**Hand-over note after the visit to the blood and cell-culture laboratories**

They need a refrigerated benchtop centrifuge for four one-litre bottles. Today they split batches over small machines or walk to a floor-standing one. We expect to sell 3,000 a year, at a middle price for this class.

**Samples**
- Wide 1,000 mL bottles, 126 mm across and 140 mm high with cap, 1.16 kg filled.
- Also 50 mL conical tubes, 29.3 x 115 mm, at least 24 in a run.
- At least 3,600 g at the bottom of bottle or tube. The sediment must lie square on the bottom.
- Samples held at 4 °C at full speed in a 25 °C room.

**Bench**
- No more than 850 mm wide, 750 mm deep and 400 mm high with the lid shut.
- At most 160 kg with the rotor loaded.
- 230 V, 16 A socket, with an IEC 60320 C19 lead, so a C20 inlet.

**Use**
- One person changes the rotor without tools. The bare rotor weighs 13 kg at most.
- Small rotors for 13,500 rpm will follow on the same spindle.
- The lid shuts with no more than 60 N.
- They want to see for themselves that the rotor has stopped, and to get samples out after a power cut.
- Spills are wiped up with water or 70% ethanol. Whatever holds the samples goes through the autoclave at 121 °C.

**Safety**
- IEC 61010-2-020: the lid stays locked while the rotor turns, and a burst rotor stays inside.

We have the usual shop of a laboratory equipment maker: machining, sheet metal, welding, painting, assembly and test. Outside firms supply plastics, rubber, castings, forgings, springs, tube work, heat treatment, plating, electronics and refrigeration.

---

## What the bottles ask of the rotor

Sediment square to the bottom rules out a fixed-angle rotor, so the bottles hang in four buckets that swing out. The pins lie 135 mm from the axis and the bucket floor 73 mm below them, so the floor runs at 208 mm. At 4,200 rpm that gives 1.118 × 10⁻⁶ × 208 × 4,200² = 4,100 g.

A bucket and full bottle weigh about 2.48 kg, centred near 0.159 m when swung out. They pull with 2.48 × 0.159 × 440² = 76 kN, or 38 kN on each pin. This load sizes the rotor. A burst sizes the guard and latches.

## Fitting it on the bench

Partway through its swing a bucket's bottom corner reaches furthest out: 135 + √(60² + 46²) + 22 = 233 mm from the axis. A bowl of 238 mm radius leaves 5 mm.

| Choice | Taken | Rejected, and why |
|---|---|---|
| Cooling unit | Right of the bowl: 749 mm wide | Behind: 673 + 181 = 854 mm deep. Below: the compressor's top is at 224 mm and the bowl floor at 115 mm, so the case grows to about 469 mm |
| Drive | Motor directly under the rotor | Belt: the 126 mm wide motor beside the bowl makes the case 875 mm wide |
| Rotor fastening | Pawls that lock as the rotor is set down | Hand nut: safe only if the user tightens it |

The motor stands 40 mm up through the bowl floor, which saves height. Its flange reaches 84.5 mm from the axis and the hole 88 mm, so the motor goes in and out from above.

## A bucket that swings under 38 kN

The yoke has eight pins of 36 mm, forged in one with its arms. The load acts about 10.6 mm from the root: 38,000 × 10.6 / (π × 36³ / 32) = 88 MPa in bending. The bucket's slots bear on about 9.5 mm of pin: 38,000 / (36 × 9.5) = 111 MPa on average. The slots open downward, so a bucket lifts straight off. A moulded insert holds seven tubes. Four inserts come with the machine and hold 4 × 7 = 28; two would hold only 14. The model shows two of them, beside two bottles.

## A coupling that needs no tools

The rotor's sleeve slides over a 43.95 mm drive head and stops on a 35° cone. Two sprung pawls swing out over the sleeve's 12° top edge, and rotation throws them harder outward. Each pawl spring sits 7.5 mm deep in its post, against being flung out by the fast rotors. A button in the rotor's knob draws the pawls in.

Two pointed pins carry the torque. The rotor has six funnels that run into each other, so a point finds no flat to rest on. At the motor's 2.5 N m each pin carries 2.5 / (2 × 0.013) = 96 N.

## Keeping a burst and the lid in place

A 5 mm steel ring stands round the bowl from 95 to 302 mm height. The swung buckets lie between 153 and 297 mm. The lid has a 2 mm steel liner with two channel ribs, which are also its hinge arms.

Two latches hold the front corners. In each, a worm gear motor turns an eccentric that carries a claw over a hook on the lid and draws it down. The claw's catching face is undercut by 5°, so a pull draws claw and hook together. The worm holds without power. Behind two plugs at the rear are cords that pull the claws off after a power cut.

I assume 12 kN on each latch in a burst. A latch plate of 4 mm would start to fold at its foot near 10 kN: 2 × (355 × 53 × 4² / 4) / 14.75. The plate is therefore 5 mm thick, which holds 2 × (355 × 53 × 5² / 4) / 14.25 = 16.5 kN. A brass eccentric with 2.5 mm of journal would bear 12,000 / (13.9 × 2.5) = 345 MPa, which is above its yield. The eccentric is therefore of hardened steel with 3.5 mm of journal, which bears 12,000 / (13.9 × 3.5) = 247 MPa, below the yield of the plate round it as well. One part still falls short: the claw pulls about 5 mm in front of that journal and would bend the gear motor's 8 mm shaft with 12,000 × 5 / (π × 8³ / 32) = 1,190 MPa, so the eccentric also needs a bearing in front of the claw. Steel may rub harder than brass, so the gear motor's torque has to be tested with it.

## Cold bowl, dry motor

Seven turns of 8 mm copper tube are soldered to the stainless bowl, inside foam. A rubber gasket closes the rim and its lip is bent 1.9 mm by the shut lid. A rubber boot closes the floor round the motor. A collar on the sensor cap stands 2.5 mm up into a groove in the drive head, which roofs it against spills. Two windows in the lid look down on the rotor's button. A plain round button would look the same at rest and at speed, so it has a hollow 5 mm wide, 6 mm off the axis, filled with black epoxy that bears the autoclave.

## Materials and processes at 3,000 a year

| Pieces | Material | Process | What it asks |
|---|---|---|---|
| Base | S235, 12 mm | Laser cut, drilled, tapped | Flat |
| Housings, rear panel | DC01, 2 and 1.5 mm | Laser, brake, powder coat | Reliefs at tabs |
| Guard ring | S355, 5 mm | Rolled, butt welded | Plain strip |
| Lid liner, hinge arms, latch plates | S355, 2 to 5 mm | Laser, brake | Holes clear of bends |
| Lid hooks; claws | Wear steel 450 HB; 42CrMo4 | Laser cut; claws hardened | Flat, rounded inside corners |
| Eccentrics | 42CrMo4 | Turned on two axes, tapped, hardened | Thread cut before hardening |
| Bowl | 304, 1.2 mm | Spun | 60 mm corner |
| Evaporator | Copper | Wound and bent | Bends of 2.5 diameters |
| Covers, lid shell | ABS V0 | Injection moulded | 3 mm walls, draft |
| Gasket, boot | EPDM | Pressed | Small undercuts |
| Yoke | 420 stainless | Forged, milled, hardened, ground | Round pin roots |
| Pawls | 420 stainless | Investment cast, ground | Grinding stock |
| Drive head | 42CrMo4 | Turned, milled, nickel plated | One axis |
| Buckets | 7075-T6 | Forged, machined, hard anodised | Round slot corners |
| Tube inserts | PP | Injection moulded | Open undersides |

Bought: motor, rubber mounts, inverter, power supply, condensing unit, latch gear motors, gas spring, switches, fans, display and probe.

## Order of assembly

1. Feet, mounts, welded guard and hinge uprights go on the base.
2. The bowl goes in with coil and foam. Its pipes are brazed on while the side is open, then the cooling unit follows and is brazed to them.
3. Latches, case and gasket.
4. Motor from above, then its boot.
5. Front cover after wiring, then drive head, rotor and buckets.
6. Lid, with the latches run open.
7. Electronics tray from behind, then the rear panel.

## Against the brief

| Target | Verdict |
|---|---|
| 850 x 750 x 400 mm | Met: 749 x 673 x 360, which leaves 101 mm of width for a larger cooling unit |
| 160 kg loaded | Met as drawn: about 142 kg with four full bottles; the larger cooling unit and its case may add 18 kg at most, and their weight is still to be worked out |
| 3,600 g | Met: 4,100 g at the bottle, 4,030 g at the tube tips, 204.5 mm out |
| Four bottles; 24 tubes | Met: 4 bottles, or 28 tubes in the four inserts supplied |
| Sediment square | To be tested: about 4° off level expected with greased pins, up to 15° dry. The pins therefore need grease after each autoclaving, and the laboratories have still to say whether 4° is square enough |
| 4 °C at full speed | Missed by my sums: the unit removes 800 W at −10 °C, while the motor can put in 1,100 W. It takes a unit for more than 1,100 W, which may widen the case; then to be tested |
| 230 V, 16 A, C20 | C20 inlet met. 16 A not shown: 1,950 W is 8.5 A only at a power factor of 1. The inverter's is lower and the larger cooling unit draws on top, so the current has to be worked out, also as the compressor starts |
| Rotor change without tools, 13 kg | Met without tools; about 11 kg bare, to be weighed |
| 13,500 rpm later | To be tested with those rotors; the motor is rated to 15,200 rpm |
| Lid closed with 60 N | To be tested: about 40 N expected |
| Rotor seen at rest; power-cut release | To be tested: the button's black spot reaches from 6 − 2.5 = 3.5 to 6 + 2.5 = 8.5 mm off the axis, and the windows are clear to 8.6 mm. Release by the cords is to be tested too |
| Cleaning and autoclave | To be tested |
| IEC 61010-2-020 | Missed by my sums: the latches' gear motor shafts yield below the 12 kN I assume. The lock and a burst are to be tested |
| Middle price | Not costed; to be done before release |

Other weak spots stay open:
- Stress at the edges of the bucket slots may peak near 290 MPa, so buckets need a limit on their number of runs, which a cycling test must set.
- On its soft mounts this rotor's critical speed is estimated at 255 to 300 rpm. A lighter rotor's lies higher, perhaps inside its working range. It must be calculated for each later rotor, and the mounts changed if it lies there.
- The single gas spring, at the left, twists the lid a little. Whether both hooks still meet their claws has to be worked out; if not, it takes two springs of half the force, one at each side.
- The cooling unit needs free air at the right and behind. The laboratories must be asked whether their benches have that room.

Two changes have still to be designed: how the bearing in front of each claw is held, and how large the stronger cooling unit and the case round it become. The model that follows has neither. I hold back its release until latches and cooling are changed and tested, a burst test has shown that the pieces stay inside, and the buckets' limit and the machine's cost are known.

design.py (build123d, millimetres) builds the pieces and their assembly, and ends with product, the parts list, where each made piece names the folder of its shop programs. Its other words: bodies: what moves as one, the first standing still; joins: how the copies of a body hold; joints: a tree, each at 0 in the pose drawn; stops: copies that meet at the end of a range; loops: pins that close a linkage; followers: pushed along until they touch; springs: their two ends; cables: drawn only; order: each copy with the way it comes from, and how far; show: about six seconds of the product at work; yearly: how many are made in a year; spec: the ratings, loads, sizes and flows of such a product. Part 1 of 3:

FILE: design.py
"""Refrigerated benchtop centrifuge, 4 x 1000 mL. The origin lies on the floor under the rotor's axis."""

import math
from functools import cache

from build123d import *


# Outside
FRONT, REAR, HALF, RIGHT, TOP = -340, 317, 282, 463, 360
SEAM, WALL, DRAFT = 2, 3, 1  # of the plastic covers
SHOULDER, SHOULDER_R, LEAN, EDGE_R = 335, 110, 5, 4
JOINT, COVER_TOP, LID_EDGE = -292, 312, 314.5  # where the front covers end and the lid begins
FIELD, FIELD_FOOT, FIELD_Y, FIELD_BULGE = 232, 56, -330, 3  # the raised middle of front and lid
NOSE_Y, NOSE_FOOT, NOSE_TOP, RIDGE, RIDGE_Y, CROWN_R = -310, 301, 312, 351, -185, 9000
DOME_R, WINDOW_D, SIGHT_D = 1800, 46, 22
PANEL = Plane((0, -343, 231), x_dir=(1, 0, 0), z_dir=(0, -math.cos(math.radians(27)), math.sin(math.radians(27))))
PANEL_H, PANEL_T, FOIL_H, FOIL_T, EMBOSS = 75, 2.5, 57, 0.3, 0.5
DISPLAY_W, DISPLAY_H, DISPLAY_Y = 240, 18, 48
PROGRAM_KEYS = [(x, y) for x in (-210, -160) for y in (15, 30.5, 46)]
SET_KEYS = [(x + dx, 21.5) for x in (-83, -37, 8, 36, 63, 109) for dx in (-6.5, 6.5)] + [(-106, 21.5), (-14.5, 21.5)]
RUN_KEYS = [(x, y) for y in (32, 13.5) for x in (190, 210)]  # pulse, open, start, stop
ROUND_KEYS, SQUARE_KEYS, KEY_D, KEY_W, KEY_R = PROGRAM_KEYS + SET_KEYS + RUN_KEYS[:2], RUN_KEYS[2:], 10, 15, 2.5
KEY_BOARD, KEY_DEPTH, BOARD_T, KEY_PLUG = (442, 58), 6.7, 1.6, (140, 57)
KEY_SCREWS = [(x, 13) for x in (-185, -125, -60, -6, 49, 86, 168)] + [(-185, 50), (200, 50)]

# Chassis
FOOT_H, BASE_T, DECK, SHEET, THIN, BRACKET = 16, 12, 310, 2, 1.5, 4
FLOOR, BACK = FOOT_H + BASE_T, REAR - THIN
FEET = [(x, y) for x in (-235, 385) for y in (-255, 285)]
FLANGE, TAB, TAB_L = 30, 24, 36
HOUSING_TABS = [(x, y) for x in (14 - HALF, HALF - 14) for y in (-185, 185)]
COOLING_TABS = [(RIGHT - 14, y) for y in (-265, 285)]
COVER_X, COVER_LUG, COVER_TAP, COVER_T = (16 - HALF, HALF - 16), 18, 16, 3  # the front cover's brackets
FRONT_SCREWS = [(x, z) for x in COVER_X for z in (FLOOR + COVER_LUG, DECK - SHEET - COVER_LUG)]
COVER_HOLES = [(x, JOINT + COVER_TAP) for x in COVER_X]
COOLING_SCREWS = [(x, z) for x in (HALF + 20, RIGHT - 16) for z in (52, 290)]
REAR_SCREWS = [(x, DECK - 17) for x in (-90, 90)] + [(x, z) for x in (16 - HALF, HALF - 16, RIGHT - 16) for z in (60, 280)]
TOP_SCREWS = [(x, y) for x in (HALF + 30, RIGHT - 30) for y in (-220, 280)]
TIE_SCREWS = [(y, DECK - 15) for y in (-180, 180)]
PLUGS = [(x, 268) for x in (-130, 130)]
VENT_W, VENT_L, VENT_PITCH, SIDE_OUTLET, REAR_OUTLET, MOTOR_OUTLETS = 6, 52, 10, 230, 360, [(x, 68) for x in (-210, 210)]
MOTOR_INLET, DRAINS, DRAIN_D = 108, [(265, 10), (-215, 225), (-205, -225), (240, -232)], 12
CLINCH_HOLE, CLIPS, CLIP_D, CLIP_T, CLIP_SCREW = 5.4, [(258, 106, 90), (104, 40, 0), (136, 40, 0)], 7, 1.2, 11.5  # a clip's x, y and angle

# Chamber
BOWL_R, BOWL_T, BOWL_FLOOR, BOWL_CORNER, BOWL_RIM, BOWL_HOLE, DECK_HOLE = 238, 1.2, 115, 60, 313, 88, 242
COIL_D, COIL_WALL, COIL_PITCH, COIL_TURNS, COIL_Z, COIL_BEND = 8, 1, 17, 7, 180, 20
COIL_R, COIL_RISE = BOWL_R + BOWL_T + COIL_D / 2, COIL_TURNS * COIL_PITCH
TAILS, TAIL_END, TORCH_ROOM, LAGGING = (-45, 64), 72, (92, 16), 9
PIPE_D, PIPE_WALL, PIPE_Z, PIPE_TOP, PIPE_END, PIPE_BEND = 10, 0.9, 56, 80, 302, 16
GUARD_R, GUARD_T, GUARD_FOOT, GUARD_TOP = 266, 5, 95, 302
LEG_T, LEG_BEND, LEG_OUT, LEG_IN, LEG_W, LEG_ANGLES = 6, 8, 290, 232, 50, (35, 145, 215, 325)
LEG_BOLTS = [(246, -12), (246, 12)]
PROBE = (0, -168)

# Drive
MOUNT_H, MOTOR_D, MOTOR_TOP, MOTOR_FLANGE, MOUNT_X, COWL_D = 30, 110, 155, 8.5, 52, 100
MOUNTS = [(x, y) for x in (-MOUNT_X, MOUNT_X) for y in (-MOUNT_X, MOUNT_X)]
SENSOR_Z, SENSOR_D, SENSOR_BORE, SENSOR_PLUG, CAP_TOP, CAP_WALL = 170, 102, 66, (42, 4), 176, 2
NECK_D, UMBRELLA, LABYRINTH_W, LABYRINTH_H = 40, 177.5, 5, 4
SENSOR_SCREWS = [(45 * math.cos(math.radians(a)), 45 * math.sin(math.radians(a))) for a in (90, 210, 330)]
TAPER_Z, TAPER_L, SHAFT_D, TAPER = 165, 30, 20, 1 / 5
HEAD_FOOT, HEAD_D, HEAD_PLAY, SKIRT_D, CONE_Z, CONE_ANGLE, HEAD_SEAT = 167, 44, 0.05, 62, 195, 35, 207
PAWL_Z, PAWL_ROOM, PAWL_PLAY, PAWL_PIVOT, PAWL_HOLE, RAMP_ANGLE = 222, 8, 0.1, 13, 6.1, 12
HEAD_CAP_T, HEAD_CAP_HOLE, HEAD_BORE = 4, 6.3, 11
PIN_D, PIN_L, PIN_THREAD, PIN_HEAD_D, PIN_HEAD_H, PIN_FLATS = 6, 12, (5, 9.5), 10, 4.5, 8
PAWL_SPRING_Y, PAWL_SPRING_D, POST_X, POST_Y, PAWL_X, NOTCH_X, NOTCH_R = -14.5, 4.5, 2, -10, 10.5, -4.25, 2.6

PIVOT_R, PIVOT_Z, ARM_T, ARM_W, HUB_D, HUB_H = 135, 225, 40, 16, 97, 60
BAY, FORK, PRONG, REACH, NOTCH = 49, 88, 104, 160, 131
SLEEVE_D, SLEEVE_FLANGE, FLANGE_D, BOLT_R, CEILING, RECESS_D, RECESS_H, FUNNEL_D = 54, 12, 88, 37, 234.5, 10.3, 10, 14
TRUNNION_D, TRUNNION_L, TRUNNION_ROOT, TRUNNION_NOSE, TRUNNION_TAPER = 36, 18.7, 5, 3, 0.4
BUCKET_BORE, BUCKET_WALL, BUCKET_RIM, BUCKET_DEPTH, BUCKET_BASE, BUCKET_CORNER = 127, 4.5, 42, 115, 9, 16  # wide 1000 mL centrifuge bottles, 126 x 140
COLLAR_D, COLLAR, BAND_D, FLANK = 165, (-24, 0, 32), 144, 42
SLOT_W, SLOT_FLOOR, SLOT_CORNER, SLOT_FLARE, SLOT_KNEE = TRUNNION_D + 0.3, 69, 3, 15, (-6, 12)  # the knee's height and radius
WELL_PITCH, WELL_D, WELL_H, WELL_CONE, ADAPTER_T, GRIP_W, GRIP_H = 43, (30.2, 31), 60, 15, 3.5, 24, 12  # 50 mL conical tubes, 29.3 x 115
KNOB_H, KNOB_BORE, KNOB_FLOOR, BUTTON_D, BUTTON_H, STROKE = 44, 26, 6, 25.8, 33, 9
PLUNGER_D, PLUNGER_HOLE, STEM_D, PLUNGER_TIP, STEM_L, PLUNGER_THREAD = 10, 10.6, 6, 230, 43, 14
HUB_FOOT, HUB_TOP = PIVOT_Z - HUB_H / 2, PIVOT_Z + HUB_H / 2
WELLS = [(0, 0)] + [(WELL_PITCH * math.cos(k * math.pi / 3), WELL_PITCH * math.sin(k * math.pi / 3)) for k in range(6)]

# Lid, hinges and gas spring
LINER_Z, LINER_T, LINER_HALF, LINER_FRONT, LINER_REAR, LINER_RIB, LID_FOAM = 319, 2, 276, -272, 256, (200, -261), (160, -200, 240, 20)
LID_SCREWS = [(s * x, y) for s in (-1, 1) for x, y in ((120, -240), (218, -150), (218, 150), (110, 262))]
HINGE_X, HINGE_Y, HINGE_Z, HINGE_W, HINGE_HOLE, HINGE_ARM_T, HINGE_ARM_L, LID_OPEN = 185, 306, 331, 54, 10.2, 3, 490, 75
HINGE_SCREWS = [(x, y) for x in (-11, 11) for y in (-32, -10)]
UPRIGHT_Y, UPRIGHT_T, UPRIGHT_BEND, UPRIGHT_WEB, UPRIGHT_END, UPRIGHT_BOLTS = -21, 5, 8, 29, -19, [(-3, -15), (-3, 15)]  # from the hinge's middle
STRUT_X, STRUT_TOP, STRUT_FOOT, STRUT_EYE, STRUT_L, STRUT_STROKE = -232, (238, 296), (250, 106), 10, 285, 100
STRUT_SCREWS = [(STRUT_X - 26, STRUT_FOOT[0] + y) for y in (-10, 10)]

# Latches, whose x runs to the rear, y up and z from the plate's face
HOOK_X, LATCH_Y, LATCH_Z, LATCH_T, HOOK_GAP, HOOK_T = 228, -232, 235, 5, 1, 6
LATCHES = [Plane((x - HOOK_GAP - HOOK_T / 2, LATCH_Y, LATCH_Z), x_dir=(0, 1, 0), z_dir=(1, 0, 0)).location for x in (-HOOK_X, HOOK_X)]
THROW, CAM_D, CLAW_T, CLAW_R, CLAW_PLAY, LATCH_TURN = 4.5, 24, 6, 17, 0.2, 165
CATCH, UNDERCUT, SHANK, TOE, HOOK_TIP, CLAW_TIP, THROAT, CLAW_SLOPE = 48, 5, 18, 12, 3, -5, 4, 24
JOURNAL_D, JOURNAL, DISC_D, DISC, PEG_Z, PEG_ANGLE, GEAR_SHAFT_BORE = 13.9, (-3.8, 0.1), 34, (6.4, 15), 10.8, 119, 8.03
GUIDE_PIN, STOP_PIN, ANCHOR_PIN, DOWEL_HOLE, CLAW_BORE, NECK_Z = (-7, 24), (10.7, -22.6), (44, 48), 5.97, CAM_D + 0.1, 12.1
GEARBOX_SCREWS = [(x, y) for x in (-15, 15) for y in (-35, 13)]
LATCH_SCREWS, LATCH_FLANGE = [(x, -22) for x in (-18, 14)], (-28, 25, -33)
SWITCHES = [Pos(-36.9, 51.7) * Rot(Z=-80), Pos(-29.2, -12.3) * Rot(Z=-45)]  # lid down; claw down and over its hook
SWITCH_HOLES, SWITCH_PIVOT = [(-4.75, 0), (4.75, 0)], (-8.6, 7.6, 3.2)
LEVER_SLOPE, LEVER_ENDS = 3.4, (2, 12.5)  # pressed, and at its stop and at rest; it switches at 5 degrees

# Electronics cassette and cooling unit
CASSETTE_HALF, CASSETTE_Y, CASSETTE_TOP, CASSETTE_LIP = 162, 95, 112, 10
CASSETTE_SCREWS, EARTH_SCREWS = [(x, 275) for x in (-152, 152)], [(-122, 270), (60, 275), (-70, 270)]
PANEL_EARTH, WALL_EARTH, DECK_EARTH, BASE_EARTH, LUG_T, WASHER_T = (230, 150), (235, 120), (370, 250), (235, 240), 0.8, 0.9
INVERTER, SUPPLY, RELAY, CONTROL = (-92, 180), (8, 155), (8, 235), (104, 180)
INVERTER_HOLES = [(x, y) for x in (-38, 38) for y in (-55, 55)]
SUPPLY_HOLES, RELAY_HOLES = [(x, y) for x in (-31, 31) for y in (-37, 37)], [(-23.8, 0), (23.8, 0)]
CONTROL_BOARD, STANDOFF = (100, 150), 8
CONTROL_HOLES = [(x, y) for x in (-32, 32) for y in (-60, 60)]
INLET, BREAKER, FAN = (-95, 70), (-135, 70), (-25, 72)
FAN_HOLES = [(x, y) for x in (-25, 25) for y in (-25, 25)]
POLES, CONTACT_Y, FULCRUM, POLE_FLOOR, POLE_W = (-5.5, 5.5), 10, -13, -15.8, 6.3  # inside the bought mains switch
ROCKER_PIVOT, ROCKER_TILT, ROCKER_HEEL, ROCKER_STEM, TOGGLE_D, TOGGLE_L = 1.1, 8, (-13.6, -2), (5, 10.6), 3, 5.5
BLADE_W, BLADE_L, BLADE_T, BLADE_TILT, EAR_GAP, EAR_W, EAR_H = 6, 22, 0.8, 9, 6.65, 2, 5
INLET_PINS, BREAKER_TABS = [(-4, -6.5), (-4, 6.5), (4, 0)], [(x, y) for y in (-CONTACT_Y, 0) for x in POLES]  # live first
CONTROL_PLUGS = {"supply": (-42, 18), "latch 1": (-21, -67), "latch 2": (7, -67), "keys": (42, -42), "sensor": (42, -22), "probe": (42, 18), "inverter": (-42, 36), "cool": (-8, 67), "fan": (12, 67)}
UNIT_SCREWS = [(302, -238), (365, -238), (302, 290), (420, 290)]
CONDENSER_FAN, COMPRESSOR, WINDOW, GRILLE_RIM = (372, -113, 160), (372, 190), (120, 115), (18, 7)
GRILLE_SCREWS = [(CONDENSER_FAN[1] + y, CONDENSER_FAN[2] + z) for y in (-WINDOW[0] - 10, WINDOW[0] + 10) for z in (-100, 100)]
VALVE, SUCTION = (330, 10), (COMPRESSOR[0] - 25, 150)

SCREWS = {  # standard, diameter, length
    "Foot screw": ("ISO7380", 6, 16), "Guard bolt": ("ISO4762", 8, 16), "Motor screw, thread lock": ("ISO4762", 8, 16), "Housing screw": ("ISO7380", 5, 20),
    "Tie screw": ("ISO7380", 4, 6), "Rear screw": ("ISO7380", 4, 6), "Cassette screw": ("ISO7380", 4, 8), "Earth screw": ("ISO7380", 4, 6),
    "Inverter screw": ("ISO7380", 4, 8), "Relay screw": ("ISO7380", 4, 8), "Unit screw": ("ISO7380", 6, 12), "Bracket screw": ("ISO7380", 6, 12),
    "Latch screw, thread lock": ("ISO7380", 4, 6), "Hinge screw": ("ISO7380", 4, 12), "Latch bolt, thread lock": ("ISO7380", 6, 16), "Sensor screw": ("ISO7380", 3, 10),
    "Supply screw": ("ISO7380", 3, 3), "Board screw": ("ISO7380", 3, 6), "Switch screw": ("ISO4762", 2, 10), "Head screw, thread lock": ("ISO4762", 6, 25),
    "Sleeve screw, thread lock": ("ISO4762", 5, 16), "Knob screw, thread lock": ("ISO4762", 5, 16), "Gearbox screw": ("ISO10642", 4, 10), "Set screw, thread lock": ("ISO4026", 4, 25),
    "Cover screw": ("TAPPING", 4.2, 13), "Top screw": ("TAPPING", 4.2, 13), "Lid screw": ("TAPPING", 4.2, 13), "Fan screw": ("TAPPING", 4.8, 13),
    "Key board screw": ("TAPPING", 2.2, 6.5), "Upright screw": ("ISO7380", 6, 16), "Clip screw": ("ISO7380", 4, 8), "Earth post screw": ("ISO7380", 4, 10),
    "Upper front screw": ("ISO7380", 4, 6), "Lower front screw": ("ISO7380", 4, 16), "Grille screw": ("ISO7380", 4, 6),
}
CUT, KEEP, LOW = Mode.SUBTRACT, Mode.INTERSECT, (Align.CENTER, Align.CENTER, Align.MIN)
X, Y, Z = Vector(1, 0, 0), Vector(0, 1, 0), Vector(0, 0, 1)


def tan(degrees):
    return math.tan(math.radians(degrees))


def level(z):
    return Plane.XY.offset(z)


def across(y):
    """The plane of x and z at y; it faces the front."""
    return Plane.XZ.offset(-y)


def side(x):
    return Plane.YZ.offset(x)


def moved(places, by):
    return [(x + by[0], y + by[1], *rest) for x, y, *rest in places]


def outline(points):
    """A polygon; a third number rounds that corner."""
    with BuildSketch() as sketch:
        Polygon(*[p[:2] for p in points], align=None)
        for x, y, radius in (p for p in points if len(p) > 2):
            fillet(sketch.vertices().sort_by_distance((x, y, 0))[0], radius)
    face = sketch.face()
    return face if face.normal_at().Z > 0 else -face


def rectangle(x0, x1, y0, y1, *radius):
    return [(x0, y0, *radius), (x1, y0, *radius), (x1, y1, *radius), (x0, y1, *radius)]


def prism(plane, points, height, taper=0):
    with BuildPart() as part:
        with BuildSketch(plane):
            add(outline(points))
        extrude(amount=height, taper=taper)
    return part.part


def turned(points):
    """Revolves (radius, z) points about z."""
    with BuildPart() as part:
        with BuildSketch(Plane.XZ):
            add(outline(points))
        revolve(axis=Axis.Z)
    return part.part


def rounds(plane, places, d, height, taper=0):
    """Round pins, bosses or holes that stand on a plane."""
    with BuildPart() as part:
        with BuildSketch(plane):
            with Locations(*places):
                Circle(d / 2)
        extrude(amount=height, taper=taper)
    return part.part


def vents(plane, middle, columns, rows, height):
    with BuildPart() as part:
        with BuildSketch(plane):
            with Locations(middle), GridLocations(VENT_PITCH, VENT_L + 6, columns, rows):
                SlotOverall(VENT_L, VENT_W, rotation=90)
        extrude(amount=height)
    return part.part


def bend(start, end, a, b, t, r=None):
    """A square bend in sheet t, whose outer corner runs from start to end and whose legs go along a and b."""
    r, start = r or t, Vector(start)
    with BuildPart() as part:
        with BuildSketch(Plane(start + (a + b) * (r + t), x_dir=-a, z_dir=a.cross(b))):
            Circle(r + t)
            Circle(r, mode=CUT)
            Rectangle(r + t, r + t, align=Align.MIN, mode=KEEP)
        extrude(amount=(Vector(end) - start).length, dir=(Vector(end) - start).normalized())
    return part.part


def tube(path, d, wall):
    with BuildPart() as part:
        with BuildSketch(Plane(path @ 0, z_dir=path % 0)):
            Circle(d / 2)
            Circle(d / 2 - wall, mode=CUT)
        sweep(path=path)
    return part.part


def pipe(points, d, wall, radius):
    with BuildLine() as path:
        FilletPolyline(*points, radius=radius)
    return tube(path.wire(), d, wall)


def in_plan(frames, points):
    return [tuple((frame * Pos(*p)).position)[:2] for frame in frames for p in points]


def in_latches(points):
    """Places (x, y) on the deck, from a latch's x and z."""
    return in_plan(LATCHES, [(x, 0, z) for x, z in points])


# ---------------------------------------------------------------- chassis

LEGS = [Rot(Z=a) for a in LEG_ANGLES]
HINGES = [Pos(x, HINGE_Y, HINGE_Z) for x in (-HINGE_X, HINGE_X)]
UPRIGHTS = [Pos(way * HINGE_X, HINGE_Y + UPRIGHT_Y) * Rot(Z=90 - 90 * way) for way in (-1, 1)]
CLIPS_AT = [Pos(x, y, FLOOR) * Rot(Z=angle) for x, y, angle in CLIPS]
BASE_THREADS = {8: MOUNTS + in_plan(LEGS, LEG_BOLTS), 6: FEET + UNIT_SCREWS + STRUT_SCREWS + in_plan(UPRIGHTS, UPRIGHT_BOLTS) + in_latches(LATCH_SCREWS),
                4: CASSETTE_SCREWS + [BASE_EARTH] + in_plan(CLIPS_AT, [(CLIP_SCREW, 0)])}
BASE_HOLES = {5.5: HOUSING_TABS + COOLING_TABS, 4.5: COVER_HOLES}


def make_base():
    with BuildPart() as base:
        add(prism(level(FOOT_H), rectangle(2 - HALF, RIGHT - 2, FRONT + 22, REAR, 3), BASE_T))
        add(prism(level(FOOT_H), rectangle(-142, 146, CASSETTE_Y + 12, 292, 10), BASE_T), mode=CUT)  # under the cassette
        for d, places in (*BASE_THREADS.items(), *BASE_HOLES.items(), (DRAIN_D, DRAINS), (MOTOR_INLET, [(0, 0)])):
            add(rounds(level(FOOT_H), places, d, BASE_T), mode=CUT)
    return base.part


def side_wall(x, inward, tabs, short=0):
    """A wall of the case at x, with its bends to the deck, its flanges and its feet; the front flange ends short at both ends."""
    s, way = 2 * SHEET, X * inward
    face, y0, y1 = side(min(x, x + inward * SHEET)), JOINT + s, BACK - s
    with BuildPart() as wall:
        add(prism(face, rectangle(y0, y1, FLOOR, DECK - s), SHEET))
        add(bend((x, y0, DECK), (x, y1, DECK), way, -Z, SHEET))
        for y, out, less in ((JOINT, Y, short), (BACK, -Y, 0)):
            z0, z1 = FLOOR + 8 + less, DECK - s - 2 - less
            add(bend((x, y, z0), (x, y, z1), way, out, SHEET))
            add(prism(across(max(y, y + out.Y * SHEET)), rectangle(x + inward * s, x + inward * FLANGE, z0, z1), SHEET))
        for y in tabs:
            add(prism(face, rectangle(y - TAB_L / 2 - 2, y + TAB_L / 2 + 2, FLOOR, FLOOR + s + 2), SHEET), mode=CUT)  # reliefs
            add(prism(face, rectangle(y - TAB_L / 2, y + TAB_L / 2, FLOOR + s, FLOOR + s + 2), SHEET))
            add(bend((x, y - TAB_L / 2, FLOOR), (x, y + TAB_L / 2, FLOOR), way, Z, SHEET))
            add(prism(level(FLOOR), rectangle(x + inward * s, x + inward * TAB, y - TAB_L / 2, y + TAB_L / 2), SHEET))
    return wall.part


def make_housing():
    s, reach, under = 2 * SHEET, HALF - FLANGE - 2, level(DECK - SHEET)
    with BuildPart() as housing:
        add(prism(under, rectangle(s - HALF, HALF - s, JOINT + s, BACK - s), SHEET))
        for way in (-1, 1):
            add(side_wall(way * HALF, -way, {y for _, y in HOUSING_TABS}, 26))
        for y, out, depth in ((JOINT, Y, 15), (BACK, -Y, FLANGE)):
            add(bend((-reach, y, DECK), (reach, y, DECK), out, -Z, SHEET))
            add(prism(across(max(y, y + out.Y * SHEET)), rectangle(-reach, reach, DECK - depth, DECK - s), SHEET))
        add(rounds(under, [(0, 0)], 2 * DECK_HOLE, SHEET), mode=CUT)
        for x in (-HOOK_X, HOOK_X):
            add(prism(under, rectangle(x - 5, x + 5, LATCH_Y - 32, LATCH_Y + 6, 2), SHEET), mode=CUT)
        add(prism(under, rectangle(STRUT_X - 13, STRUT_X + 19, STRUT_TOP[0] - 27, STRUT_TOP[0] + 31, 4), SHEET), mode=CUT)
        add(rounds(under, in_plan(HINGES, HINGE_SCREWS), 5, SHEET), mode=CUT)
        add(rounds(under, in_latches(LATCH_SCREWS) + COVER_HOLES, 5, SHEET), mode=CUT)
        add(prism(side(HALF - SHEET), [(-70, FLOOR), (-70, 84, 10), (124, 84, 10), (124, FLOOR)], SHEET), mode=CUT)  # for pipes and cables
        add(rounds(side(HALF - SHEET), TIE_SCREWS, 4.5, SHEET), mode=CUT)
        add(rounds(side(HALF - SHEET), [WALL_EARTH], CLINCH_HOLE, SHEET), mode=CUT)
        add(rounds(level(FLOOR), HOUSING_TABS, 6.4, SHEET), mode=CUT)
        add(rounds(across(BACK), REAR_SCREWS[:-2], CLINCH_HOLE, SHEET), mode=CUT)
    return housing.part


def window(rim=(0, 0)):
    w, h = WINDOW[0] + rim[0], WINDOW[1] + rim[1]
    return moved(rectangle(-w, w, -h, h, 4), CONDENSER_FAN[1:])


def make_grille():  # comes off to clean the condenser
    with BuildPart() as grille:
        add(prism(side(RIGHT), window(GRILLE_RIM), THIN))
        add(vents(side(RIGHT), CONDENSER_FAN[1:], 24, 4, THIN), mode=CUT)
        add(rounds(side(RIGHT), GRILLE_SCREWS, 5, THIN), mode=CUT)
    return grille.part


def make_cover_bracket():  # stays on the front cover, which so comes off from outside
    t, w = COVER_T, 10
    with BuildPart() as bracket:
        add(prism(across(0), rectangle(-w, w, 2 * t, COVER_LUG + 8), -t))
        add(bend((-w, 0, 0), (w, 0, 0), Y, Z, t))
        add(prism(level(0), rectangle(-w, w, 2 * t, COVER_TAP + 8), t))
        add(rounds(across(0), [(0, COVER_LUG)], 5, -t), mode=CUT)
        add(rounds(level(0), [(0, COVER_TAP)], 4, t), mode=CUT)
    return bracket.part


def make_cooling_housing():
    s, under, inner = 2 * SHEET, level(DECK - SHEET), RIGHT - FLANGE
    with BuildPart() as housing:
        add(prism(under, rectangle(HALF + s, RIGHT - s, JOINT + s, BACK - s), SHEET))
        add(side_wall(RIGHT, -1, [y for _, y in COOLING_TABS]))
        add(bend((HALF, JOINT + s, DECK), (HALF, BACK - s, DECK), X, -Z, SHEET))
        add(prism(side(HALF), rectangle(JOINT + s, BACK - s, DECK - 24, DECK - s), SHEET))
        add(bend((HALF + 8, JOINT, DECK), (inner - 2, JOINT, DECK), Y, -Z, SHEET))
        add(prism(across(JOINT), rectangle(HALF + 8, inner - 2, DECK - FLANGE, DECK - s), -SHEET))
        add(prism(across(JOINT), rectangle(HALF + 8, inner, FLOOR + 8, FLOOR + 40), -SHEET))
        add(prism(side(RIGHT), window(), -SHEET), mode=CUT)  # the air inlet
        add(rounds(side(RIGHT), GRILLE_SCREWS, CLINCH_HOLE, -SHEET), mode=CUT)
        add(vents(side(RIGHT), (SIDE_OUTLET, CONDENSER_FAN[2]), 12, 4, -SHEET), mode=CUT)  # an air outlet
        add(rounds(under, TOP_SCREWS, 5, SHEET), mode=CUT)
        add(rounds(under, [DECK_EARTH], CLINCH_HOLE, SHEET), mode=CUT)
        add(rounds(side(HALF), TIE_SCREWS, CLINCH_HOLE, SHEET), mode=CUT)
        add(rounds(level(FLOOR), COOLING_TABS, 6.4, SHEET), mode=CUT)
        add(rounds(across(JOINT), COOLING_SCREWS, 5, -SHEET), mode=CUT)
        add(rounds(across(BACK), REAR_SCREWS[-2:], CLINCH_HOLE, SHEET), mode=CUT)
    return housing.part


def make_rear_panel():
    gap, face = CASSETTE_HALF + 1, across(REAR)
    with BuildPart() as panel:
        add(prism(face, [(-HALF, FLOOR, 2), (-gap, FLOOR), (-gap, CASSETTE_TOP + 1, 1), (gap, CASSETTE_TOP + 1, 1), (gap, FLOOR), (RIGHT, FLOOR, 2), (RIGHT, DECK - 2, 2), (-HALF, DECK - 2, 2)], THIN))
        add(vents(face, (REAR_OUTLET, CONDENSER_FAN[2]), 14, 4, THIN), mode=CUT)  # an air outlet
        for middle in MOTOR_OUTLETS:
            add(vents(face, middle, 8, 1, THIN), mode=CUT)  # for the motor's cooling air
        add(rounds(face, REAR_SCREWS, 5, THIN), mode=CUT)
        add(rounds(face, PLUGS, 13, THIN), mode=CUT)
        add(rounds(face, [PANEL_EARTH], CLINCH_HOLE, THIN), mode=CUT)
    return panel.part


def make_guard_ring():
    return turned(rectangle(GUARD_R, GUARD_R + GUARD_T, GUARD_FOOT, GUARD_TOP))


def channel(web, end, top, t, r):
    """A strip that stands on the base, with its web at x and both flanges bent back to end."""
    s, w = t + r, LEG_W / 2
    with BuildPart() as strip:
        add(prism(side(web), rectangle(-w, w, FLOOR + s, top - s), -t))
        for z, way in ((FLOOR, 1), (top, -1)):
            add(bend((web, -w, z), (web, w, z), -X, Z * way, t, r))
            add(prism(level(z), rectangle(end, web - s, -w, w), way * t))
    return strip.part


def make_guard_leg():
    with BuildPart() as leg:
        add(channel(LEG_OUT, LEG_IN, GUARD_FOOT, LEG_T, LEG_BEND))
        add(rounds(level(FLOOR), LEG_BOLTS, 9, LEG_T), mode=CUT)
    return leg.part


def make_hinge_upright():  # takes a hinge's moment from the deck down to the base
    with BuildPart() as upright:
        add(channel(UPRIGHT_WEB, UPRIGHT_END, DECK - SHEET, UPRIGHT_T, UPRIGHT_BEND))
        add(rounds(level(FLOOR), UPRIGHT_BOLTS, 6.6, UPRIGHT_T), mode=CUT)
        add(rounds(level(DECK - SHEET), moved(HINGE_SCREWS, (0, -UPRIGHT_Y)), 5, -UPRIGHT_T), mode=CUT)
    return upright.part


# ---------------------------------------------------------------- covers

def shoulder(x0, x1, inset, pull):
    """The case's curved side view from x0 to x1, with round edges, and draft toward the front or the top."""
    middle, r = Vector(FRONT + SHOULDER_R, SHOULDER - SHOULDER_R), SHOULDER_R - inset
    knee = middle + Vector(-r, 0).rotate(Axis.Z, LEAN)
    x0, x1, slope = x0 + inset, x1 - inset, tan(DRAFT)
    with BuildPart() as part:
        with BuildSketch(side(x0 - 20)):
            with BuildLine():
                RadiusArc(knee, middle + (0, r), r)
                Polyline(middle + (0, r), (400, middle.Y + r), (400, 0), (knee.X + knee.Y * tan(LEAN), 0), knee)
            make_face()
        extrude(amount=x1 - x0 + 40, dir=X)
        if pull == "front":
            add(prism(level(-1), [(x + way * slope * d, JOINT - d) for x, way, d in ((x0, 1, -800), (x1, -1, -800), (x1, -1, 60), (x0, 1, 60))], 400), mode=KEEP)
        else:
            add(prism(across(401), [(x + way * slope * d, DECK + d) for x, way, d in ((x0, 1, -320), (x1, -1, -320), (x1, -1, 60), (x0, 1, 60))], 800), mode=KEEP)
        ends = part.faces().filter_by(lambda f: abs(f.normal_at().X) > 0.99)
        fillet([e for f in ends for e in f.edges() if e.center().Y < 399 and e.center().Z > 1], EDGE_R - inset)
    return part.part


def front_form(x0, x1, inset=0):
    with BuildPart() as form:
        add(shoulder(x0, x1, inset, "front"))
        add(prism(across(JOINT), rectangle(x0 - 5, x1 + 5, FLOOR + inset, COVER_TOP - inset), 70, DRAFT), mode=KEEP)
    return form.part


def panel_form(inset=0):
    """The front cover's body, with the raised field and the slope for the keys."""
    w, y = FIELD - inset, FIELD_Y + inset
    with BuildPart() as field:
        with BuildSketch(level(FIELD_FOOT - 10)):
            with BuildLine():
                ThreePointArc((-w - 1, y + 1), (0, y + 1 - FIELD_BULGE), (w + 1, y + 1))
                Polyline((w + 1, y + 1), (w + 1, JOINT - 5), (-w - 1, JOINT - 5), (-w - 1, y + 1))
            make_face()
        extrude(amount=205, dir=(0, -tan(LEAN), 1))
        add(prism(across(JOINT - 13), rectangle(-w, w, FIELD_FOOT + inset, 280), 60, DRAFT), mode=KEEP)
        split(bisect_by=PANEL.offset(-PANEL_T - inset), keep=Keep.BOTTOM)
        fillet(field.edges().filter_by(lambda e: e.length > FIELD and e.center().Z > 200).sort_by(Axis.Y)[0], 6 - inset)
        if not inset:
            fillet(field.faces().sort_by(SortBy.AREA)[-1].edges().sort_by(Axis.Z)[:3], 2.5)
    with BuildPart() as recess:
        add(prism(across(JOINT), rectangle(-FIELD - 1 - inset, FIELD + 1 + inset, 200, 340), 70, -DRAFT))
        with BuildPart(mode=CUT):
            add(prism(across(JOINT), rectangle(-HALF, HALF, 150, NOSE_FOOT - SEAM - inset), 80, DRAFT))
            split(bisect_by=PANEL.offset(-PANEL_T - inset), keep=Keep.BOTTOM)
    with BuildPart() as form:
        add(front_form(-HALF, HALF, inset))
        add(recess.part, mode=CUT)
        add(field.part)
    return form.part


def with_bosses(outer, inner, plane, places):
    """A shell with screw bosses that rise from a plane to its wall."""
    with BuildPart() as bosses:
        add(rounds(plane, places, 8.4, 45, -0.55))
        add(rounds(plane, places, 3.5, 45, 0.55), mode=CUT)
        add(inner, mode=KEEP)
    with BuildPart() as shell:
        add(outer)
        add(inner, mode=CUT)
        add(bosses.part)
    return shell.part


def make_front_cover():
    with BuildPart() as cover:
        add(with_bosses(panel_form(), panel_form(WALL), across(JOINT), FRONT_SCREWS))
        low, high = (PANEL.from_local_coords((0, y, -PANEL_T)).Z for y in (5.5, PANEL_H - 6.5))
        add(prism(across(JOINT - 3), rectangle(-KEY_BOARD[0] / 2 - 3, KEY_BOARD[0] / 2 + 3, low - 0.5, high + 0.2, 3), 60, 0.6), mode=CUT)  # for the key board
    return cover.part


def make_cooling_front():
    return with_bosses(front_form(HALF + SEAM, RIGHT), front_form(HALF + SEAM, RIGHT, WALL), across(JOINT), COOLING_SCREWS)


LID_PARTING = [(-400, NOSE_FOOT), (NOSE_Y + 5, NOSE_FOOT), (JOINT - 3, LID_EDGE), (400, LID_EDGE)]
TOP_PARTING = [(-400, LID_EDGE), (JOINT + 6, LID_EDGE), (JOINT + 14, DECK + 0.5), (400, DECK + 0.5)]


def above(parting, x0=-400, x1=600):
    return prism(side(x0), parting + [(400, 420), (-400, 420)], x1 - x0)


def rear_draft(inset):
    return prism(side(-400), [(REAR - inset + 20 * tan(3), DECK - 20), (REAR - inset - 60 * tan(3), DECK + 60), (450, DECK + 60), (450, DECK - 20)], 1000)


def top_form(inset=0):
    with BuildPart() as form:
        add(shoulder(HALF + SEAM, RIGHT, inset, "top"))
        split(bisect_by=level(DECK), keep=Keep.TOP)
        add(rear_draft(inset), mode=CUT)
        if not inset:
            add(above(TOP_PARTING), mode=KEEP)
    return form.part


def make_cooling_top():
    return with_bosses(top_form(), top_form(WALL), level(DECK), TOP_SCREWS)


def lid_form(inset=0):
    """The lid's body: shoulders, a crowned middle that falls to the nose, and the dome over the rotor."""
    w, nose, ridge = FIELD - inset, NOSE_Y + inset, RIDGE - inset
    with BuildPart() as middle:
        with BuildSketch(Plane.YZ) as view:
            with BuildLine():
                Polyline((RIDGE_Y, ridge), (400, ridge), (400, 285), (nose - 1, 285), (nose, NOSE_TOP - inset / 2))
                TangentArc((RIDGE_Y, ridge), (nose, NOSE_TOP - inset / 2), tangent=(-1, 0))
            make_face()
            fillet(view.vertices().sort_by_distance((nose, NOSE_TOP, 0))[0], 5 - inset)
        crown = Axis((0, 0, RIDGE - CROWN_R), (0, 1, 0))
        revolve(view.sketch.rotate(crown, -2), crown, 4)
        add(prism(level(295), rectangle(-w, w, -400, 390), 70, DRAFT), mode=KEEP)
        if not inset:
            ends = middle.faces().filter_by(lambda f: abs(f.normal_at().X) > 0.99)
            fillet([e for f in ends for e in f.edges() if e.center().Y < 385 and e.center().Z > 296], 3.5)
    with BuildPart() as form:
        add(shoulder(-HALF, HALF, inset, "top"))
        split(bisect_by=level(LID_EDGE), keep=Keep.TOP)
        add(middle.part)
        with BuildSketch(Plane.XZ):
            with Locations((0, TOP - DOME_R)):
                Circle(DOME_R - inset)
            add(outline(rectangle(0, 215, SHOULDER, TOP + 1)), mode=KEEP)
        revolve(axis=Axis.Z)
        add(rounds(level(TOP - 2 - inset), [(0, 0)], WINDOW_D + 2 * inset, 10, -3), mode=CUT)
        add(rear_draft(inset), mode=CUT)
        if not inset:
            add(above(LID_PARTING), mode=KEEP)
    return form.part


def make_lid_shell():
    with BuildPart() as shell:
        add(with_bosses(lid_form(), lid_form(WALL), level(LINER_Z + LINER_T), LID_SCREWS))
        add(rounds(level(RIDGE), [(0, 0)], SIGHT_D, 10), mode=CUT)
        for x in (-HINGE_X, HINGE_X):
            add(prism(level(DECK), rectangle(x - HINGE_W / 2 - 9, x + HINGE_W / 2 + 9, REAR - 8, REAR + 8), 34, 3), mode=CUT)
    return shell.part


def make_upper_window():
    r = SIGHT_D / 2 - 0.1
    return turned([(0, 2), (WINDOW_D / 2 - 0.5, 2), (WINDOW_D / 2 - 0.5, 0), (r, 0), (r - 0.1, -4), (r - 1.8, -4), (r - 1.9, 0), (0, 0)])


def make_lower_window():
    r, h = SIGHT_D / 2 - 0.1, TOP - LINER_Z - 7
    return turned([(0, -2), (17, -2), (17, 0), (r, 0), (r - 0.4, h), (r - 1.9, h), (r - 2.3, 0), (0, 0)])


def make_display_frame():
    with BuildPart() as frame:
        add(prism(level(-PANEL_T), rectangle(-FIELD, FIELD, 0, PANEL_H, 1.5), PANEL_T, DRAFT))
        add(rounds(level(-PANEL_T), KEY_SCREWS, 5.2, PANEL_T - KEY_DEPTH, DRAFT))
        add(rounds(level(0), KEY_SCREWS, 1.8, -KEY_DEPTH), mode=CUT)
        add(rounds(level(0), ROUND_KEYS + SQUARE_KEYS, KEY_D, -PANEL_T), mode=CUT)
        with BuildSketch():
            with Locations((0, DISPLAY_Y)):
                RectangleRounded(DISPLAY_W, DISPLAY_H, 0.5)
        extrude(amount=-PANEL_T, mode=CUT)
    return frame.part


# the foil's clear window over the display is left open
FOIL = [(0.5 - FIELD, 0.5, 1), (FIELD - 0.5, 0.5, 1), (FIELD - 0.5, FOIL_H), (DISPLAY_W / 2, FOIL_H), (DISPLAY_W / 2, DISPLAY_Y - DISPLAY_H / 2, 1.2),
        (-DISPLAY_W / 2, DISPLAY_Y - DISPLAY_H / 2, 1.2), (-DISPLAY_W / 2, FOIL_H), (0.5 - FIELD, FOIL_H)]


def keys(z):
    """The embossed keys, standing on z."""
    with BuildPart() as part:
        with BuildSketch(level(z)):
            with Locations(*ROUND_KEYS):
                Circle(KEY_D / 2 + EMBOSS)
            with Locations(*SQUARE_KEYS):
                RectangleRounded(KEY_W + 2 * EMBOSS, KEY_W + 2 * EMBOSS, KEY_R + EMBOSS)
        extrude(amount=EMBOSS, taper=45)
    return part.part


def make_key_foil():
    with BuildPart() as foil:
        add(prism(level(0), FOIL, FOIL_T))
        add(keys(FOIL_T))
        add(keys(0), mode=CUT)
    return foil.part


def make_key_board():
    with BuildPart() as board:
        add(prism(level(0), rectangle(-KEY_BOARD[0] / 2, KEY_BOARD[0] / 2, (PANEL_H - KEY_BOARD[1]) / 2, (PANEL_H + KEY_BOARD[1]) / 2), BOARD_T))
        add(rounds(level(0), KEY_SCREWS, 3.2, BOARD_T), mode=CUT)
    return board.part


# ---------------------------------------------------------------- chamber

def make_bowl():
    r, z = BOWL_R + BOWL_T, BOWL_FLOOR - BOWL_T
    return turned([(BOWL_HOLE, z), (r, z, BOWL_CORNER + BOWL_T), (r, BOWL_RIM), (BOWL_R, BOWL_RIM), (BOWL_R, BOWL_FLOOR, BOWL_CORNER), (BOWL_HOLE, BOWL_FLOOR)]).cut(rounds(level(z), [PROBE], 8.5, BOWL_T))


def half_turns(first):
    """Half of the evaporator's winding, which is as much as one length of tube gives."""
    half = Helix(COIL_PITCH, COIL_PITCH / 2, COIL_R).edge()
    return [Pos(Z=COIL_Z + k * COIL_PITCH / 2) * Rot(Z=180 * k) * half for k in range(first, first + COIL_TURNS)]


def make_lower_evaporator():
    tail = FilletPolyline((COIL_R, TAILS[0], TAIL_END), (COIL_R, TAILS[0], COIL_Z), (COIL_R, 0, COIL_Z), radius=COIL_BEND)
    return tube(Wire(tail.edges() + half_turns(0)), COIL_D, COIL_WALL)


def make_upper_evaporator():
    top = COIL_Z + COIL_RISE
    tail = FilletPolyline((COIL_R, 0, top), (COIL_R, TAILS[1], top), (COIL_R, TAILS[1], TAIL_END), radius=COIL_BEND)
    return tube(Wire(half_turns(COIL_TURNS) + tail.edges()), COIL_D, COIL_WALL)


def make_connecting_pipe():
    return pipe([(COIL_R, 0, PIPE_TOP), (COIL_R, 0, PIPE_Z), (PIPE_END, 0, PIPE_Z)], PIPE_D, PIPE_WALL, PIPE_BEND)


INSULATION = [(GUARD_R - 4.5, GUARD_FOOT, 3), (GUARD_R - 1, DECK - SHEET)]


def torch_room():
    """Keeps the foam away from the brazed joints."""
    return rounds(level(GUARD_FOOT), [(COIL_R, y) for y in TAILS], *TORCH_ROOM, 5)


def make_insulation():
    z, r = BOWL_FLOOR - BOWL_T, COIL_R + COIL_D / 2 + 0.5
    with BuildPart() as foam:
        add(turned([(BOWL_HOLE + 4, GUARD_FOOT), *INSULATION, (r + 2.5, DECK - SHEET), (r, z, BOWL_CORNER + 5), (BOWL_HOLE + 4.5, z)]))
        add(rounds(level(GUARD_FOOT), [(COIL_R, y) for y in TAILS], 10, DECK - GUARD_FOOT, -0.6), mode=CUT)
        add(torch_room(), mode=CUT)
        add(rounds(level(GUARD_FOOT), [PROBE], 22, 20, -DRAFT), mode=CUT)
    return foam.part


def make_gasket():
    r, under, top = BOWL_R, DECK - SHEET, LINER_Z + 1.9  # the lip is drawn as it stands before the lid bends it
    return turned([(r - 2.5, DECK - 1), (r + 0.2, DECK - 1), (r + 0.2, BOWL_RIM), (r + BOWL_T - 0.2, BOWL_RIM), (r + BOWL_T - 0.2, DECK - 1),
                   (r + BOWL_T + 0.2, under - 3), (DECK_HOLE - 1, under - 3), (DECK_HOLE + 0.8, under), (DECK_HOLE, under), (DECK_HOLE, DECK),  # the barb under the deck
                   (r + 8, DECK), (r + 8, DECK + 3), (r + 15, top - 1), (r + 14, top), (r + 5.5, BOWL_RIM + 2.5), (r - 2.5, BOWL_RIM + 2.5, 1.5)])


def make_boot():  # closes the hole through which the motor lifts out
    r, z, neck = BOWL_HOLE, BOWL_FLOOR, MOTOR_D / 2 - 1
    return turned([(r - 2.5, z - 4.5), (r - 0.5, z - 4.5), (r + 1.5, z - 2), (r + 1.5, z - BOWL_T + 0.3), (r + 0.3, z - BOWL_T + 0.3), (r + 0.3, z), (r + 10, z), (r + 10, z + 2), (r - 0.5, z + 2),
                   (neck + 10, z + 5, 6), (neck + 7, MOTOR_TOP + 4), (neck + 2, MOTOR_TOP + 9), (neck + 2, CAP_TOP - 4), (neck, CAP_TOP - 4), (neck, MOTOR_TOP + 8), (neck + 5, MOTOR_TOP + 3),
                   (neck + 8, z + 3, 8), (r - 2.5, z)])


# ---------------------------------------------------------------- drive

def make_sensor_board():
    with BuildPart() as board:
        add(turned(rectangle(SENSOR_BORE / 2, SENSOR_D / 2, 0, BOARD_T)))
        add(rounds(level(0), SENSOR_SCREWS, 3.2, BOARD_T), mode=CUT)
    return board.part


def make_sensor_cap():  # its collar stands up into the drive head's groove, and keeps water out
    r, seat, under = MOTOR_D / 2, SENSOR_Z + BOARD_T, CAP_TOP - CAP_WALL
    bore, collar = (NECK_D + LABYRINTH_W - CAP_WALL) / 2, CAP_TOP + LABYRINTH_H
    with BuildPart() as cap:
        add(turned([(bore, under), (r - CAP_WALL - 0.3, under, 0.5), (r - CAP_WALL, MOTOR_TOP + 3), (r, MOTOR_TOP + 3), (r - 0.3, CAP_TOP, 2.5),
                    (bore + CAP_WALL, CAP_TOP, 0.5), (bore + CAP_WALL - 0.1, collar), (bore + 0.1, collar)]))
        add(rounds(level(seat), SENSOR_SCREWS, 9.6, under - seat + 0.5, -DRAFT))
        add(rounds(level(seat + CAP_WALL), SENSOR_SCREWS, 6.4, 10, -DRAFT), mode=CUT)
        add(rounds(level(seat), SENSOR_SCREWS, 3.4, CAP_WALL), mode=CUT)
    return cap.part


def taper_r(z):
    return (SHAFT_D - TAPER * (z - TAPER_Z)) / 2


def cone_z(r):
    return CONE_Z - (r - HEAD_D / 2) / tan(CONE_ANGLE)


def ramp_z(r):
    return PAWL_Z + PAWL_PLAY + (r - HEAD_D / 2 - 0.3) * tan(RAMP_ANGLE)


HEAD_R, TAPER_END = (HEAD_D - HEAD_PLAY) / 2, TAPER_Z + TAPER_L + 2
HEAD_OUT = [(HEAD_R - 0.5, PAWL_Z + PAWL_ROOM), (HEAD_R, PAWL_Z + PAWL_ROOM - 0.5), (HEAD_R, cone_z(HEAD_R)), (SKIRT_D / 2, cone_z(SKIRT_D / 2)), (SKIRT_D / 2, UMBRELLA)]
HEAD_NECK = [(NECK_D / 2 + LABYRINTH_W, UMBRELLA), (NECK_D / 2 + LABYRINTH_W, UMBRELLA + LABYRINTH_H), (NECK_D / 2, UMBRELLA + LABYRINTH_H), (NECK_D / 2, HEAD_FOOT)]
PIVOTS = [(PAWL_PIVOT, 0), (-PAWL_PIVOT, 0)]


def post():
    """One of the two posts that seat the pawl springs; the deep notch keeps a spring from being flung out."""
    with BuildSketch() as sketch:
        add(outline([(POST_X, POST_Y, 1), (-HEAD_D / 2 - 2, POST_Y), (-HEAD_D / 2 - 2, -HEAD_D / 2 - 2), (POST_X, -HEAD_D / 2 - 2)]))
        SlotCenterPoint((POST_X, PAWL_SPRING_Y), (NOTCH_X, PAWL_SPRING_Y), 2 * NOTCH_R, mode=CUT)
    return sketch.sketch


def make_drive_head():  # its screw draws it onto the motor's 1 : 5 taper, which carries the torque
    with BuildPart() as head:
        add(turned([*HEAD_OUT, *HEAD_NECK, (taper_r(HEAD_FOOT), HEAD_FOOT), (taper_r(TAPER_END), TAPER_END), (3.3, TAPER_END), (3.3, HEAD_SEAT), (HEAD_BORE / 2, HEAD_SEAT), (HEAD_BORE / 2, PAWL_Z + PAWL_ROOM)]))
        with BuildSketch(level(PAWL_Z)):
            Circle(HEAD_D)
            with PolarLocations(0, 2):
                add(post(), mode=CUT)
        extrude(amount=PAWL_ROOM, mode=CUT)
        add(rounds(level(PAWL_Z), PIVOTS, 5, -12), mode=CUT)
        add(rounds(level(PAWL_Z), PIVOTS, 4.2, -15), mode=CUT)
    return head.part


HEAD_CAP = [(HEAD_BORE / 2, 0), (HEAD_R - 0.3, 0), (HEAD_R - 0.3, HEAD_CAP_T - 1.5), (HEAD_R - 1.8, HEAD_CAP_T), (HEAD_BORE / 2, HEAD_CAP_T)]


def make_head_cap():
    with BuildPart() as cap:
        add(turned(HEAD_CAP))
        add(rounds(level(0), PIVOTS, HEAD_CAP_HOLE, HEAD_CAP_T), mode=CUT)
    return cap.part


PIN_POINT = [(0.3, PIN_L + PIN_HEAD_H + PIN_HEAD_D / 2 - 0.3), (PIN_HEAD_D / 2, PIN_L + PIN_HEAD_H)]
PIN_SHANK = [(PIN_THREAD[0] / 2 - 0.5, -PIN_THREAD[1]), (PIN_THREAD[0] / 2, 0.5 - PIN_THREAD[1]), (PIN_THREAD[0] / 2, 0), (PIN_D / 2, 0), (PIN_D / 2, PIN_L), (PIN_HEAD_D / 2, PIN_L)]
PIN_RELIEF = (3.7, 2)


def make_drive_pin():  # a pawl's pivot, set with thread lock; its point turns the spindle into the nearest of the rotor's funnels
    with BuildPart() as pin:
        add(turned([(0, -PIN_THREAD[1]), *PIN_SHANK, *PIN_POINT[::-1], (0, PIN_POINT[0][1])]))
        add(turned(rectangle(PIN_RELIEF[0] / 2, PIN_D, -PIN_RELIEF[1], 0)), mode=CUT)
        Box(PIN_FLATS, 2 * PIN_HEAD_D, 4 * PIN_L, mode=KEEP)
    return pin.part


def pawl_outline():
    """In the locked pose, about the rotor's axis; turned in by 15 degrees, its back lies inside the head."""
    centre = Vector(PAWL_PIVOT, 0) + Vector(-PAWL_PIVOT, 0).rotate(Axis.Z, 15)
    with BuildSketch() as sketch:
        add(outline([(-2.5, 1, 0.5), (7.5, 1, 2.6), (7.5, -4, 2), (PAWL_X, -8, 2.6), (PAWL_X, -30), (30, -30), (30, 0), (15, 6.5, 4), (-2.5, 4, 1)]))
        with Locations(centre):
            Circle(HEAD_D / 2 - 0.4, mode=KEEP)
        fillet([sketch.vertices().sort_by(Axis.Y)[0], sketch.vertices().sort_by(Axis.X)[-1]], 1)
        with Locations((PAWL_X - 1, PAWL_SPRING_Y)):
            SlotOverall(2 * NOTCH_R + 3.5, 2 * NOTCH_R, mode=CUT)
    return sketch.sketch

def make_pawl(stock=0):
    with BuildPart() as pawl:
        with BuildSketch(level(PAWL_Z + PAWL_PLAY - stock)):
            add(pawl_outline())
            with Locations(PIVOTS[0]):
                Circle(PAWL_HOLE / 2 - stock, mode=CUT)
        extrude(amount=PAWL_ROOM - 2 * PAWL_PLAY + 2 * stock)
        add(turned([(20, ramp_z(20)), (27, ramp_z(27)), (27, PAWL_Z - 1), (20, PAWL_Z - 1)]), mode=CUT)  # the self-locking ramp
    return pawl.part


# ---------------------------------------------------------------- rotor

BOLTS = [tuple(Vector(BOLT_R, 0).rotate(Axis.Z, 45 + 90 * k))[:2] for k in range(4)]
MAGNETS = [tuple(Vector(BOLT_R, 0).rotate(Axis.Z, 90 * k))[:2] for k in range(4)]
MAGNET_D, MAGNET_H = 10, 3
MAGNET_POCKET = (MAGNET_D + 0.1, MAGNET_H + 0.2)
RECESSES = [tuple(Vector(PAWL_PIVOT, 0).rotate(Axis.Z, 60 * k))[:2] for k in range(6)]
SLEEVE_FOOT = HUB_FOOT - SLEEVE_FLANGE
SLEEVE_R = SLEEVE_D / 2 - 0.02
SLEEVE_OUT = [(SLEEVE_R - 0.5, ramp_z(SLEEVE_R - 0.5)), (SLEEVE_R, ramp_z(SLEEVE_R) - 0.6), (SLEEVE_R, HUB_FOOT), (FLANGE_D / 2, HUB_FOOT), (FLANGE_D / 2, SLEEVE_FOOT)]
SLEEVE_IN = [(HEAD_D / 2 + SLEEVE_FLANGE * tan(CONE_ANGLE), SLEEVE_FOOT), (HEAD_D / 2, CONE_Z), (HEAD_D / 2, ramp_z(HEAD_D / 2))]


def make_sleeve():
    with BuildPart() as sleeve:
        add(turned(SLEEVE_OUT + SLEEVE_IN))
        add(rounds(level(SLEEVE_FOOT), BOLTS, 5.5, SLEEVE_FLANGE), mode=CUT)
        add(rounds(level(SLEEVE_FOOT), BOLTS, 9.5, 5.5), mode=CUT)
        add(rounds(level(SLEEVE_FOOT), MAGNETS, *MAGNET_POCKET), mode=CUT)
    return sleeve.part


def yoke_outline():
    """Four diagonal arms, each with a wedge-shaped head."""
    edge = ARM_W / math.sqrt(2)
    half = [(BAY, BAY - edge, 16), (FORK + edge, FORK, 20), (REACH, FORK, 1), (REACH, PRONG, 8)]
    arm = half + [(NOTCH, NOTCH, 40)] + [(y, x, r) for x, y, r in half[::-1]]
    return outline([(*tuple(Vector(x, y).rotate(Axis.Z, 90 * k))[:2], r) for k in range(4) for x, y, r in arm])


TRUNNIONS = [Rot(Z=90 * k) * Pos(PIVOT_R, way * FORK, PIVOT_Z) * Rot(X=90 * way) for k in range(4) for way in (-1, 1)]
NOSE_R = TRUNNION_D / 2 - TRUNNION_L * tan(TRUNNION_TAPER)  # the taper lets a bucket bear along the whole pin as it flexes
TRUNNION = [(TRUNNION_D / 2 + TRUNNION_ROOT + 0.6, 0), (TRUNNION_D / 2, 0, TRUNNION_ROOT), (NOSE_R, TRUNNION_L - TRUNNION_NOSE), (NOSE_R - TRUNNION_NOSE, TRUNNION_L)]


def make_yoke():  # the finished rotor is balanced and its buckets are matched by weight
    with BuildPart() as yoke:
        with BuildSketch(level(PIVOT_Z)):
            add(yoke_outline())
        extrude(amount=HUB_H / 2, both=True)
        with Locations(*TRUNNIONS):
            add(turned([(0, -3), (TRUNNION[0][0], -3), *TRUNNION, (0, TRUNNION_L)]))
        with Locations((0, 0, PIVOT_Z)):
            Box(3 * REACH, 3 * REACH, ARM_T, mode=KEEP)
        add(rounds(level(HUB_FOOT), [(0, 0)], HUB_D, HUB_H))
        add(rounds(level(HUB_FOOT), [(0, 0)], SLEEVE_D, CEILING - HUB_FOOT), mode=CUT)
        add(rounds(level(CEILING), RECESSES, RECESS_D, RECESS_H), mode=CUT)  # for the drive pins
        with Locations(*[(x, y, CEILING) for x, y in RECESSES]):
            Cone(FUNNEL_D / 2, 1, FUNNEL_D / 2 - 1, align=LOW, mode=CUT)  # the funnels meet, so that a pin's point finds no flat
        add(rounds(level(CEILING), [(0, 0)], PLUNGER_HOLE, HUB_H), mode=CUT)
        for z, way in ((HUB_FOOT, 1), (HUB_TOP, -1)):
            add(rounds(level(z), BOLTS, 5, way * 13), mode=CUT)
            add(rounds(level(z), BOLTS, 4.2, way * 16), mode=CUT)
    return yoke.part


BUCKET_R, BUCKET_FLOOR = BUCKET_BORE / 2 + BUCKET_WALL, BUCKET_RIM - BUCKET_DEPTH
BUCKET_FOOT = BUCKET_FLOOR - BUCKET_BASE
BUCKET_OUT = [(0, BUCKET_FOOT), (BUCKET_R, BUCKET_FOOT, 22), (BUCKET_R, COLLAR[0], 8), (COLLAR_D / 2, COLLAR[1]), (COLLAR_D / 2, COLLAR[2]), (BAND_D / 2 - 0.5, BUCKET_RIM)]
BUCKET_IN = [(BUCKET_BORE / 2 + 1, BUCKET_RIM), (BUCKET_BORE / 2, BUCKET_RIM - 1), (BUCKET_BORE / 2, BUCKET_FLOOR, BUCKET_CORNER), (0, BUCKET_FLOOR)]
